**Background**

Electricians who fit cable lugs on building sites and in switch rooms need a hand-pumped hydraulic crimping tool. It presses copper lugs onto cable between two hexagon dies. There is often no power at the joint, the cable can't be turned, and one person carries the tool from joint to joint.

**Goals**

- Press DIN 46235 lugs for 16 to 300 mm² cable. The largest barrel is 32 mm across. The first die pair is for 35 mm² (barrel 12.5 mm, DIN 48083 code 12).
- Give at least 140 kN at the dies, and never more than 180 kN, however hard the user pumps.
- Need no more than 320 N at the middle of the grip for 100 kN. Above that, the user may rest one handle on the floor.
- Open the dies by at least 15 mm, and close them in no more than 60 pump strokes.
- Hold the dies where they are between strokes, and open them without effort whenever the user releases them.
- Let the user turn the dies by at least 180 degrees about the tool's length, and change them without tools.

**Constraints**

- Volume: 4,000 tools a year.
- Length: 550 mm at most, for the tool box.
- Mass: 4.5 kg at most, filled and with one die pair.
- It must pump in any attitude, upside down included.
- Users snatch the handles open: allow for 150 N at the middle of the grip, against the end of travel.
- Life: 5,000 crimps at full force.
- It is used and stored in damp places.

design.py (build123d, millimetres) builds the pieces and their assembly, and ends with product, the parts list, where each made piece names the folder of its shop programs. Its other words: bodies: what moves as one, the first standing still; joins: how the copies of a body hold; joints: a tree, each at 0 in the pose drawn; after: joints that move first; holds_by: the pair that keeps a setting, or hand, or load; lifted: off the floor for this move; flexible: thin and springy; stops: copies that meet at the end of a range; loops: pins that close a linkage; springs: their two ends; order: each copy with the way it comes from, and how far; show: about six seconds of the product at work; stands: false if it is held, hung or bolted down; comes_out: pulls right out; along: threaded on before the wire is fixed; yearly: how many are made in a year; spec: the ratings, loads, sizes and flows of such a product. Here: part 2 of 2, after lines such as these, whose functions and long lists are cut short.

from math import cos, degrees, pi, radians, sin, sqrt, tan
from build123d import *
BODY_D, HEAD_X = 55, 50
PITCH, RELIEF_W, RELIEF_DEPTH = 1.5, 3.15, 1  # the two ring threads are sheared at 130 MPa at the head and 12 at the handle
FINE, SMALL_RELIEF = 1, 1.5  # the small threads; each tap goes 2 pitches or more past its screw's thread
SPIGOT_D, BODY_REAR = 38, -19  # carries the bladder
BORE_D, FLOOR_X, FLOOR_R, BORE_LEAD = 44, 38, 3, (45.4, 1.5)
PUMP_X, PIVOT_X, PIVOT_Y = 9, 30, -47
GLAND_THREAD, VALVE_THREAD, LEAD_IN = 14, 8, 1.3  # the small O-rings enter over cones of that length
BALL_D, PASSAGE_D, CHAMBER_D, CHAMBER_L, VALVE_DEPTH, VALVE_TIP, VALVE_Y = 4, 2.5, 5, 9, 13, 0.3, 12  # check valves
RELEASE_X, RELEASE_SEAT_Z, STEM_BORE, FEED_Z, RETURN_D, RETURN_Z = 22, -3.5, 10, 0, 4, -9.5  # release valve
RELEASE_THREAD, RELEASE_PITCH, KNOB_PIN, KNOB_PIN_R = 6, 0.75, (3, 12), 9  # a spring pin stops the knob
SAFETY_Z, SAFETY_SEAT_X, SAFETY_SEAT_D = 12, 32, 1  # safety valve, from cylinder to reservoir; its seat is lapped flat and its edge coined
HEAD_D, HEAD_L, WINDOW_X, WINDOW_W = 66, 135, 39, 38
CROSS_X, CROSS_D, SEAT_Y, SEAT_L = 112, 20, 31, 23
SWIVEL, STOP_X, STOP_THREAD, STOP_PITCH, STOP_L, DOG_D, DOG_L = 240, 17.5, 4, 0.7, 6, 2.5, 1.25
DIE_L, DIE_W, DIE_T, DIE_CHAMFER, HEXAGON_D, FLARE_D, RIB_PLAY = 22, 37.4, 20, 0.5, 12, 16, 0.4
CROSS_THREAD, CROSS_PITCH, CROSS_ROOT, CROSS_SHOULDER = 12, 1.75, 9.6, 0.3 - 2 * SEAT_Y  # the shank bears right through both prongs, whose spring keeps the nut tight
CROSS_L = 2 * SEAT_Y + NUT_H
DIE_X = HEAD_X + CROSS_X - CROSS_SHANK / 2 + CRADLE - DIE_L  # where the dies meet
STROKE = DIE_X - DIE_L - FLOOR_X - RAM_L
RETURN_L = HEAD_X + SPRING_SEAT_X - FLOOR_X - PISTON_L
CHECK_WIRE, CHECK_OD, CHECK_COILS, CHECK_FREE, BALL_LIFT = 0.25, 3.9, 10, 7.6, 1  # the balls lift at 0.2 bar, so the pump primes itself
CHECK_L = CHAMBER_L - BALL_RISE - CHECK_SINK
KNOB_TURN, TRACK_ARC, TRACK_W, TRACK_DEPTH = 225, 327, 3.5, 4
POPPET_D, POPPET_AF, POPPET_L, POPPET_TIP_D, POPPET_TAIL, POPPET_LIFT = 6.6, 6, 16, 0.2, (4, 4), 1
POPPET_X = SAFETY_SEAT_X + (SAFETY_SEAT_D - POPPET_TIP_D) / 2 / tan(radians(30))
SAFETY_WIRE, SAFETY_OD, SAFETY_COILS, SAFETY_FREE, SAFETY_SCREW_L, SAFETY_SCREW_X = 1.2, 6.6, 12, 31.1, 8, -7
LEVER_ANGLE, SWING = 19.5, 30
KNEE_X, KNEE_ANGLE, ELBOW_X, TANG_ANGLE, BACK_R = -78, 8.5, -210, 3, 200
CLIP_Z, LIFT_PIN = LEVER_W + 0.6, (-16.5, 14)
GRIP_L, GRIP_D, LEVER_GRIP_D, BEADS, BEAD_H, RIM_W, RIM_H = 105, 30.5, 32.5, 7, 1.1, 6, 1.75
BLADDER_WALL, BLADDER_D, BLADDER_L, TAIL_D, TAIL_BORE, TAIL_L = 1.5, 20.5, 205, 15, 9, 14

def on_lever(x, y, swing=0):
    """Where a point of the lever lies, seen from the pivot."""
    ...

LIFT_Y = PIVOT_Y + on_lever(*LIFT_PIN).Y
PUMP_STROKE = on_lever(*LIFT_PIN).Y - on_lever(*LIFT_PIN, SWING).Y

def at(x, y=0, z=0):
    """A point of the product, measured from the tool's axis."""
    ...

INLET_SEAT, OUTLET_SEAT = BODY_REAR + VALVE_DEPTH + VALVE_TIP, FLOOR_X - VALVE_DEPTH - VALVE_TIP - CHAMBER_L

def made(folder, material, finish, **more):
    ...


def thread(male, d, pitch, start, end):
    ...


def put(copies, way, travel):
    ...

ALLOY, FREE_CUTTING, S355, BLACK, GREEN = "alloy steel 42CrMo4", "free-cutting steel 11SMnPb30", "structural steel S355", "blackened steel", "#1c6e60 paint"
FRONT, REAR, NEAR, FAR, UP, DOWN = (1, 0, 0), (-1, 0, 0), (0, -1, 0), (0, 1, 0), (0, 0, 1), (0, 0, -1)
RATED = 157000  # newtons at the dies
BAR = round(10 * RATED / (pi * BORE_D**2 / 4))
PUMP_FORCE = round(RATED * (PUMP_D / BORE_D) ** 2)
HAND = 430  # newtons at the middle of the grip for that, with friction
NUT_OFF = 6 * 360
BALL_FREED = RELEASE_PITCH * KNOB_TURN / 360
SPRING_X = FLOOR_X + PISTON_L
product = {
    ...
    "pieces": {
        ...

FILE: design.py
        "Safety poppet": made("safety_poppet", ALLOY, "steel"),
        "Safety spring": made("safety_spring", "spring steel", "steel"),
        "Safety screw": made("safety_screw", FREE_CUTTING, "steel", threads=[thread(True, VALVE_THREAD, FINE, (0, 0, 0), (0, 0, SAFETY_SCREW_L))]),
        "Ball": {"bought": "BALL 4"},
        "Ram seal": {"bought": "ORING 38x3", "material": "TPU"},  # both sliding seals are polyurethane, 90 Shore A
        "Plunger seal": {"bought": "ORING 8x2", "material": "TPU"},

        "Release seal": {"bought": "ORING 7.5x1.5", "material": "rubber NBR"},
        "Handle ring": {"bought": "ORING 47x1.5", "material": "rubber NBR"},
        "Ram backup ring": {"bought": "scarf-cut acetal back-up ring 38.8 x 44 x 2", "material": "acetal (POM)", "finish": "white plastic", "grams": 1, "flexible": True},
        "Plunger backup ring": {"bought": "acetal back-up ring 8 x 11.4 x 1.5", "material": "acetal (POM)", "finish": "white plastic", "grams": 0.2},
        "Strainer": {"bought": "rimmed brass filter disc 9.8 x 1, 200 mesh", "material": "brass", "finish": "brass", "grams": 0.3},
        "Post pin": {"bought": "spring pin ISO 8752 5 x 24", "material": "spring steel", "finish": BLACK, "grams": 2.3},
        "Knob pin": {"bought": "spring pin ISO 8752 3 x 12", "material": "spring steel", "finish": BLACK, "grams": 0.4},
        "Stop screw": {"bought": "dog-point set screw ISO 4028 M4x6", "material": "steel", "finish": BLACK, "grams": 0.3, "threads": [thread(True, STOP_THREAD, STOP_PITCH, (0, 0, DOG_L), (0, 0, STOP_L))]},
        "Circlip": {"bought": "circlip DIN 471 8 x 0.8", "material": "spring steel", "finish": BLACK, "grams": 0.2, "flexible": True},
        "Knob screw": {"bought": "ISO7045 M4x6"},
        "Strainer screw": {"bought": "ISO7045 M4x6"},
        "Knob washer": {"bought": "DIN137 M4"},
    },
    "bodies": {
        "frame": ["Body-1"],
        "head": ["Fork head-1", "Stop screw-1"],
        "cross pin": ["Cross pin-1"],
        "nut": ["Pin nut-1"],
        "far die": ["Die-2"],
        "near die": ["Die-1"],
        "ram": ["Ram-1", "Ram seal-1", "Ram backup ring-1"],
        "lever": ["Lever-1", "Lever pin-1", "Lever pin-2", "Circlip-1", "Circlip-2", "Lever grip-1"],
        "plunger": ["Plunger-1"],
        "knob": ["Release screw-1", "Release seal-1", "Knob-1", "Knob washer-1", "Knob screw-1"],
        "inlet ball": ["Ball-1"],
        "outlet ball": ["Ball-2"],
        "release ball": ["Ball-3"],
        "poppet": ["Safety poppet-1"],
    },
    "joins": [
        ["Handle tube-1", "Handle cup-1", "weld"],  # MIG fillet round the collar; its bead isn't drawn
        ["Handle grip-1", "Handle tube-1", "press"],
        ["Lever grip-1", "Lever-1", "press"],
        ["Bladder-1", "Body-1", "press"],
        ["Bladder ring-1", "Bladder-1", "press"],
        ["Fill plug-1", "Bladder-1", "press"],
        *[[copy, "Body-1", "press"] for copy in ("Knob pin-1", "Post pin-1")],
        ["Post pin-1", "Post-1", "press"],
        # A removable compound locks and seals these threads and fills the play of the post's shank
        *[[copy, "Body-1", "glue"] for copy in ("Valve screw-1", "Valve screw-2", "Safety screw-1", "Gland-1", "Post-1")],
        ["Stop screw-1", "Fork head-1", "glue"],
    ],

    "joints": [
        {"name": "pump", "type": "hinge", "on": "frame", "moves": "lever", "at": at(PIVOT_X, PIVOT_Y), "axis": UP, "range": [0, SWING], "holds_by": "hand"},
        {"name": "plunger", "type": "slide", "on": "frame", "moves": "plunger", "at": at(PUMP_X), "axis": NEAR, "range": [0, PUMP_STROKE]},
        # Oil drives the ram and its spring returns it. Without dies it runs 2.2 further, onto the head's shoulder
        {"name": "ram", "type": "slide", "on": "frame", "moves": "ram", "at": at(FLOOR_X), "axis": FRONT, "range": [0, STROKE], "holds_by": "load"},
        {"name": "swivel", "type": "screw", "on": "frame", "moves": "head", "at": at(HEAD_X), "axis": FRONT, "pitch": PITCH, "range": [0, SWIVEL], "holds_by": ["Fork head-1", "Return spring-1"]},
        {"name": "release", "type": "screw", "on": "frame", "moves": "knob", "at": at(RELEASE_X), "axis": DOWN, "pitch": RELEASE_PITCH, "range": [0, KNOB_TURN], "lifted": True},
        # The oil lifts each ball only as far as its flow needs, against its spring or the release screw, and the poppet likewise
        {"name": "inlet", "type": "slide", "on": "frame", "moves": "inlet ball", "at": at(INLET_SEAT, VALVE_Y), "axis": FRONT, "range": [0, BALL_LIFT], "holds_by": "load"},
        {"name": "outlet", "type": "slide", "on": "frame", "moves": "outlet ball", "at": at(OUTLET_SEAT, VALVE_Y), "axis": FRONT, "range": [0, BALL_LIFT], "holds_by": "load"},
        {"name": "return", "type": "slide", "on": "frame", "moves": "release ball", "at": at(RELEASE_X), "axis": DOWN, "range": [0, BALL_FREED], "after": {"release": KNOB_TURN}, "holds_by": "load"},
        {"name": "safety", "type": "slide", "on": "frame", "moves": "poppet", "at": at(SAFETY_SEAT_X, 0, SAFETY_Z), "axis": REAR, "range": [0, POPPET_LIFT], "holds_by": "load"},
        {"name": "nut", "type": "screw", "on": "cross pin", "moves": "nut", "at": at(HEAD_X + CROSS_X), "axis": NEAR, "pitch": CROSS_PITCH, "range": [0, NUT_OFF], "comes_out": True},
        {"name": "latch", "type": "slide", "on": "head", "moves": "cross pin", "at": at(HEAD_X + CROSS_X), "axis": FAR, "range": [0, CROSS_L], "after": {"nut": NUT_OFF}, "comes_out": True},
        # Each die slides freely on the head's ribs, pushed by ram or finger, and both come out once the pin is drawn
        {"name": "die change", "type": "slide", "on": "head", "moves": "far die", "at": at(DIE_X), "axis": FRONT, "range": [-STROKE, HEAD_X + HEAD_L - DIE_X + DIE_L],
         "after": {"nut": NUT_OFF, "latch": CROSS_L}, "comes_out": True},
        {"name": "die", "type": "slide", "on": "far die", "moves": "near die", "at": at(DIE_X), "axis": FRONT, "range": [-STROKE, 0], "holds_by": "load"},
    ],
    "loops": [{"between": ["plunger", "lever"], "type": "slot", "at": at(PIVOT_X + on_lever(*LIFT_PIN).X, LIFT_Y), "axis": UP, "along": FRONT}],
    "stops": [
        {"joint": "pump", "at": 0, "between": ["Plunger-1", "Gland-1"]},
        {"joint": "pump", "at": SWING, "between": ["Lever-1", "Post-1"]},
        {"joint": "ram", "at": 0, "between": ["Ram-1", "Body-1"]},
        {"joint": "ram", "at": STROKE, "between": ["Ram-1", "Die-1"]},
        {"joint": "die", "at": -STROKE, "between": ["Die-1", "Ram-1"]},
        {"joint": "die", "at": 0, "between": ["Die-1", "Die-2"]},
        {"joint": "die change", "at": -STROKE, "between": ["Die-1", "Ram-1"]},
        {"joint": "swivel", "at": 0, "between": ["Stop screw-1", "Body-1"]},
        {"joint": "swivel", "at": SWIVEL, "between": ["Stop screw-1", "Body-1"]},
        {"joint": "release", "at": 0, "between": ["Release screw-1", "Ball-3"]},
        {"joint": "release", "at": KNOB_TURN, "between": ["Knob-1", "Knob pin-1"]},
        {"joint": "safety", "at": 0, "between": ["Safety poppet-1", "Body-1"]},
        {"joint": "inlet", "at": 0, "between": ["Ball-1", "Valve screw-1"]},
        {"joint": "outlet", "at": 0, "between": ["Ball-2", "Body-1"]},
        {"joint": "return", "at": 0, "between": ["Ball-3", "Body-1"]},
        {"joint": "return", "at": BALL_FREED, "between": ["Ball-3", "Release screw-1"]},
        {"joint": "nut", "at": 0, "between": ["Pin nut-1", "Fork head-1"]},
        {"joint": "latch", "at": 0, "between": ["Cross pin-1", "Fork head-1"]},
    ],
    "springs": [
        {"copy": "Return spring-1", "from": ["ram", at(SPRING_X)], "to": ["head", at(SPRING_X + RETURN_L)]},
        {"copy": "Valve spring-1", "from": ["inlet ball", at(INLET_SEAT + CHAMBER_L - CHECK_L, VALVE_Y)], "to": ["frame", at(INLET_SEAT + CHAMBER_L, VALVE_Y)]},
        {"copy": "Valve spring-2", "from": ["outlet ball", at(OUTLET_SEAT + CHAMBER_L - CHECK_L, VALVE_Y)], "to": ["frame", at(OUTLET_SEAT + CHAMBER_L, VALVE_Y)]},
        {"copy": "Safety spring-1", "from": ["poppet", at(POPPET_X - POPPET_L, 0, SAFETY_Z)], "to": ["frame", at(SAFETY_SCREW_X, 0, SAFETY_Z)]},
    ],
    "order": [
        {"put": ["Body-1"]},
        *[put(copy, FRONT, 60) for copy in ("Ball-2", "Valve spring-2", "Valve screw-2")],
        *[put(copy, REAR, 30) for copy in ("Valve spring-1", "Ball-1", "Valve screw-1", "Strainer-1", "Strainer screw-1")],
        *[put(copy, REAR, 60) for copy in ("Safety poppet-1", "Safety spring-1", "Safety screw-1")],
        *[put(copy, NEAR, 45) for copy in ("Post-1", "Plunger seal-1", "Plunger backup ring-1", "Gland-1", "Plunger-1")],
        put(["Post pin-1", "Knob pin-1"], DOWN, 45),
        {"group": "stem", "steps": [{"put": ["Release screw-1"]}, put("Release seal-1", UP, 25)]},
        *[put(copy, DOWN, 35) for copy in ("Ball-3", "@stem", "Knob-1", "Knob washer-1", "Knob screw-1")],
        {"group": "piston", "steps": [{"put": ["Ram-1"]}, put("Ram backup ring-1", REAR, 15), put("Ram seal-1", REAR, 15)]},
        *[put(copy, FRONT, 60) for copy in ("@piston", "Return spring-1", "Fork head-1")],
        put("Stop screw-1", DOWN, 10),
        put("Lever-1", NEAR, 40),
        put(["Lever pin-1", "Lever pin-2"], DOWN, 30),
        put(["Circlip-1", "Circlip-2"], UP, 8),
        *[put(copy, REAR, 20) for copy in ("Handle ring-1", "Bladder-1")],
        put("Bladder ring-1", REAR, BLADDER_L + 10),
        put("Fill plug-1", REAR, 20),  # after filling with grade 15 hydraulic oil and bleeding, head down; the oil isn't drawn
        {"group": "handle", "steps": [{"put": ["Handle cup-1"]}, put("Handle tube-1", REAR, 20)]},
        put("@handle", REAR, BLADDER_L + 30),
        put("Handle grip-1", REAR, GRIP_L + 5),
        put("Lever grip-1", Vector(-1, 0).rotate(Axis.Z, LEVER_ANGLE - TANG_ANGLE), GRIP_L + 5),
        *[put(copy, FRONT, 80) for copy in ("Die-1", "Die-2")],
        put("Cross pin-1", FAR, CROSS_L + 5),
        put("Pin nut-1", NEAR, 15),
    ],
    "show": [
        {"move": {"die": -STROKE}, "seconds": 0.6},
        *[step for k in (1, 2, 3) for step in ({"move": {"pump": SWING, "inlet": BALL_LIFT, "outlet": 0}, "seconds": 0.6},
                                               {"move": {"pump": 0, "inlet": 0, "outlet": BALL_LIFT, "ram": STROKE * k / 3, "die": STROKE * (k / 3 - 1)}, "seconds": 0.7})],
        {"move": {"safety": POPPET_LIFT}, "seconds": 0.2},
        {"move": {"release": KNOB_TURN, "return": BALL_FREED, "outlet": 0, "safety": 0}, "seconds": 0.6},
        {"move": {"ram": 0}, "seconds": 0.7},
        {"move": {"release": 0, "return": 0}, "seconds": 0.4},
    ],
    "stands": False,
    "spec": {
        "size": [487, None, None],
        "grams": 3800,
        "work": [{"drive": "pump", "by": "arm", "out": "plunger", "travel": 11, "newtons": PUMP_FORCE}],
        "loads": [{"in": "Body-1", "bar": BAR}, {"on": "Die-2", "newtons": RATED, "way": FRONT, "at": at(DIE_X + HEXAGON_D / 2 * cos(pi / 6))}, {"joint": "pump", "newtons": HAND}],
        "flows": [  # the inlet sucks at under 1 bar, and holds the full pressure only when shut
            {"of": "hydraulic oil", "bar": BAR, "in": at(BODY_REAR - 1.5, VALVE_Y), "out": at(PUMP_X, VALVE_Y + 1), "open": {"inlet": BALL_LIFT}, "shut": {"inlet": 0}, "bore": 2},
            {"of": "hydraulic oil", "bar": BAR, "in": at(PUMP_X, VALVE_Y + 1), "out": at(FLOOR_X - 3, VALVE_Y), "open": {"outlet": BALL_LIFT}, "shut": {"outlet": 0}, "bore": 2},
            {"of": "hydraulic oil", "bar": BAR, "in": at(FLOOR_X - 3, 0, FEED_Z), "out": at(BODY_REAR + 2, 0, RETURN_Z), "open": {"release": KNOB_TURN, "return": BALL_FREED}, "shut": {"release": 0, "return": 0}, "bore": 2},
            {"of": "hydraulic oil", "bar": BAR, "in": at(FLOOR_X - 3, 0, SAFETY_Z), "out": at(BODY_REAR + 2, 0, SAFETY_Z), "open": {"safety": POPPET_LIFT}, "shut": {"safety": 0}, "bore": 0.5},
        ],
    },
}
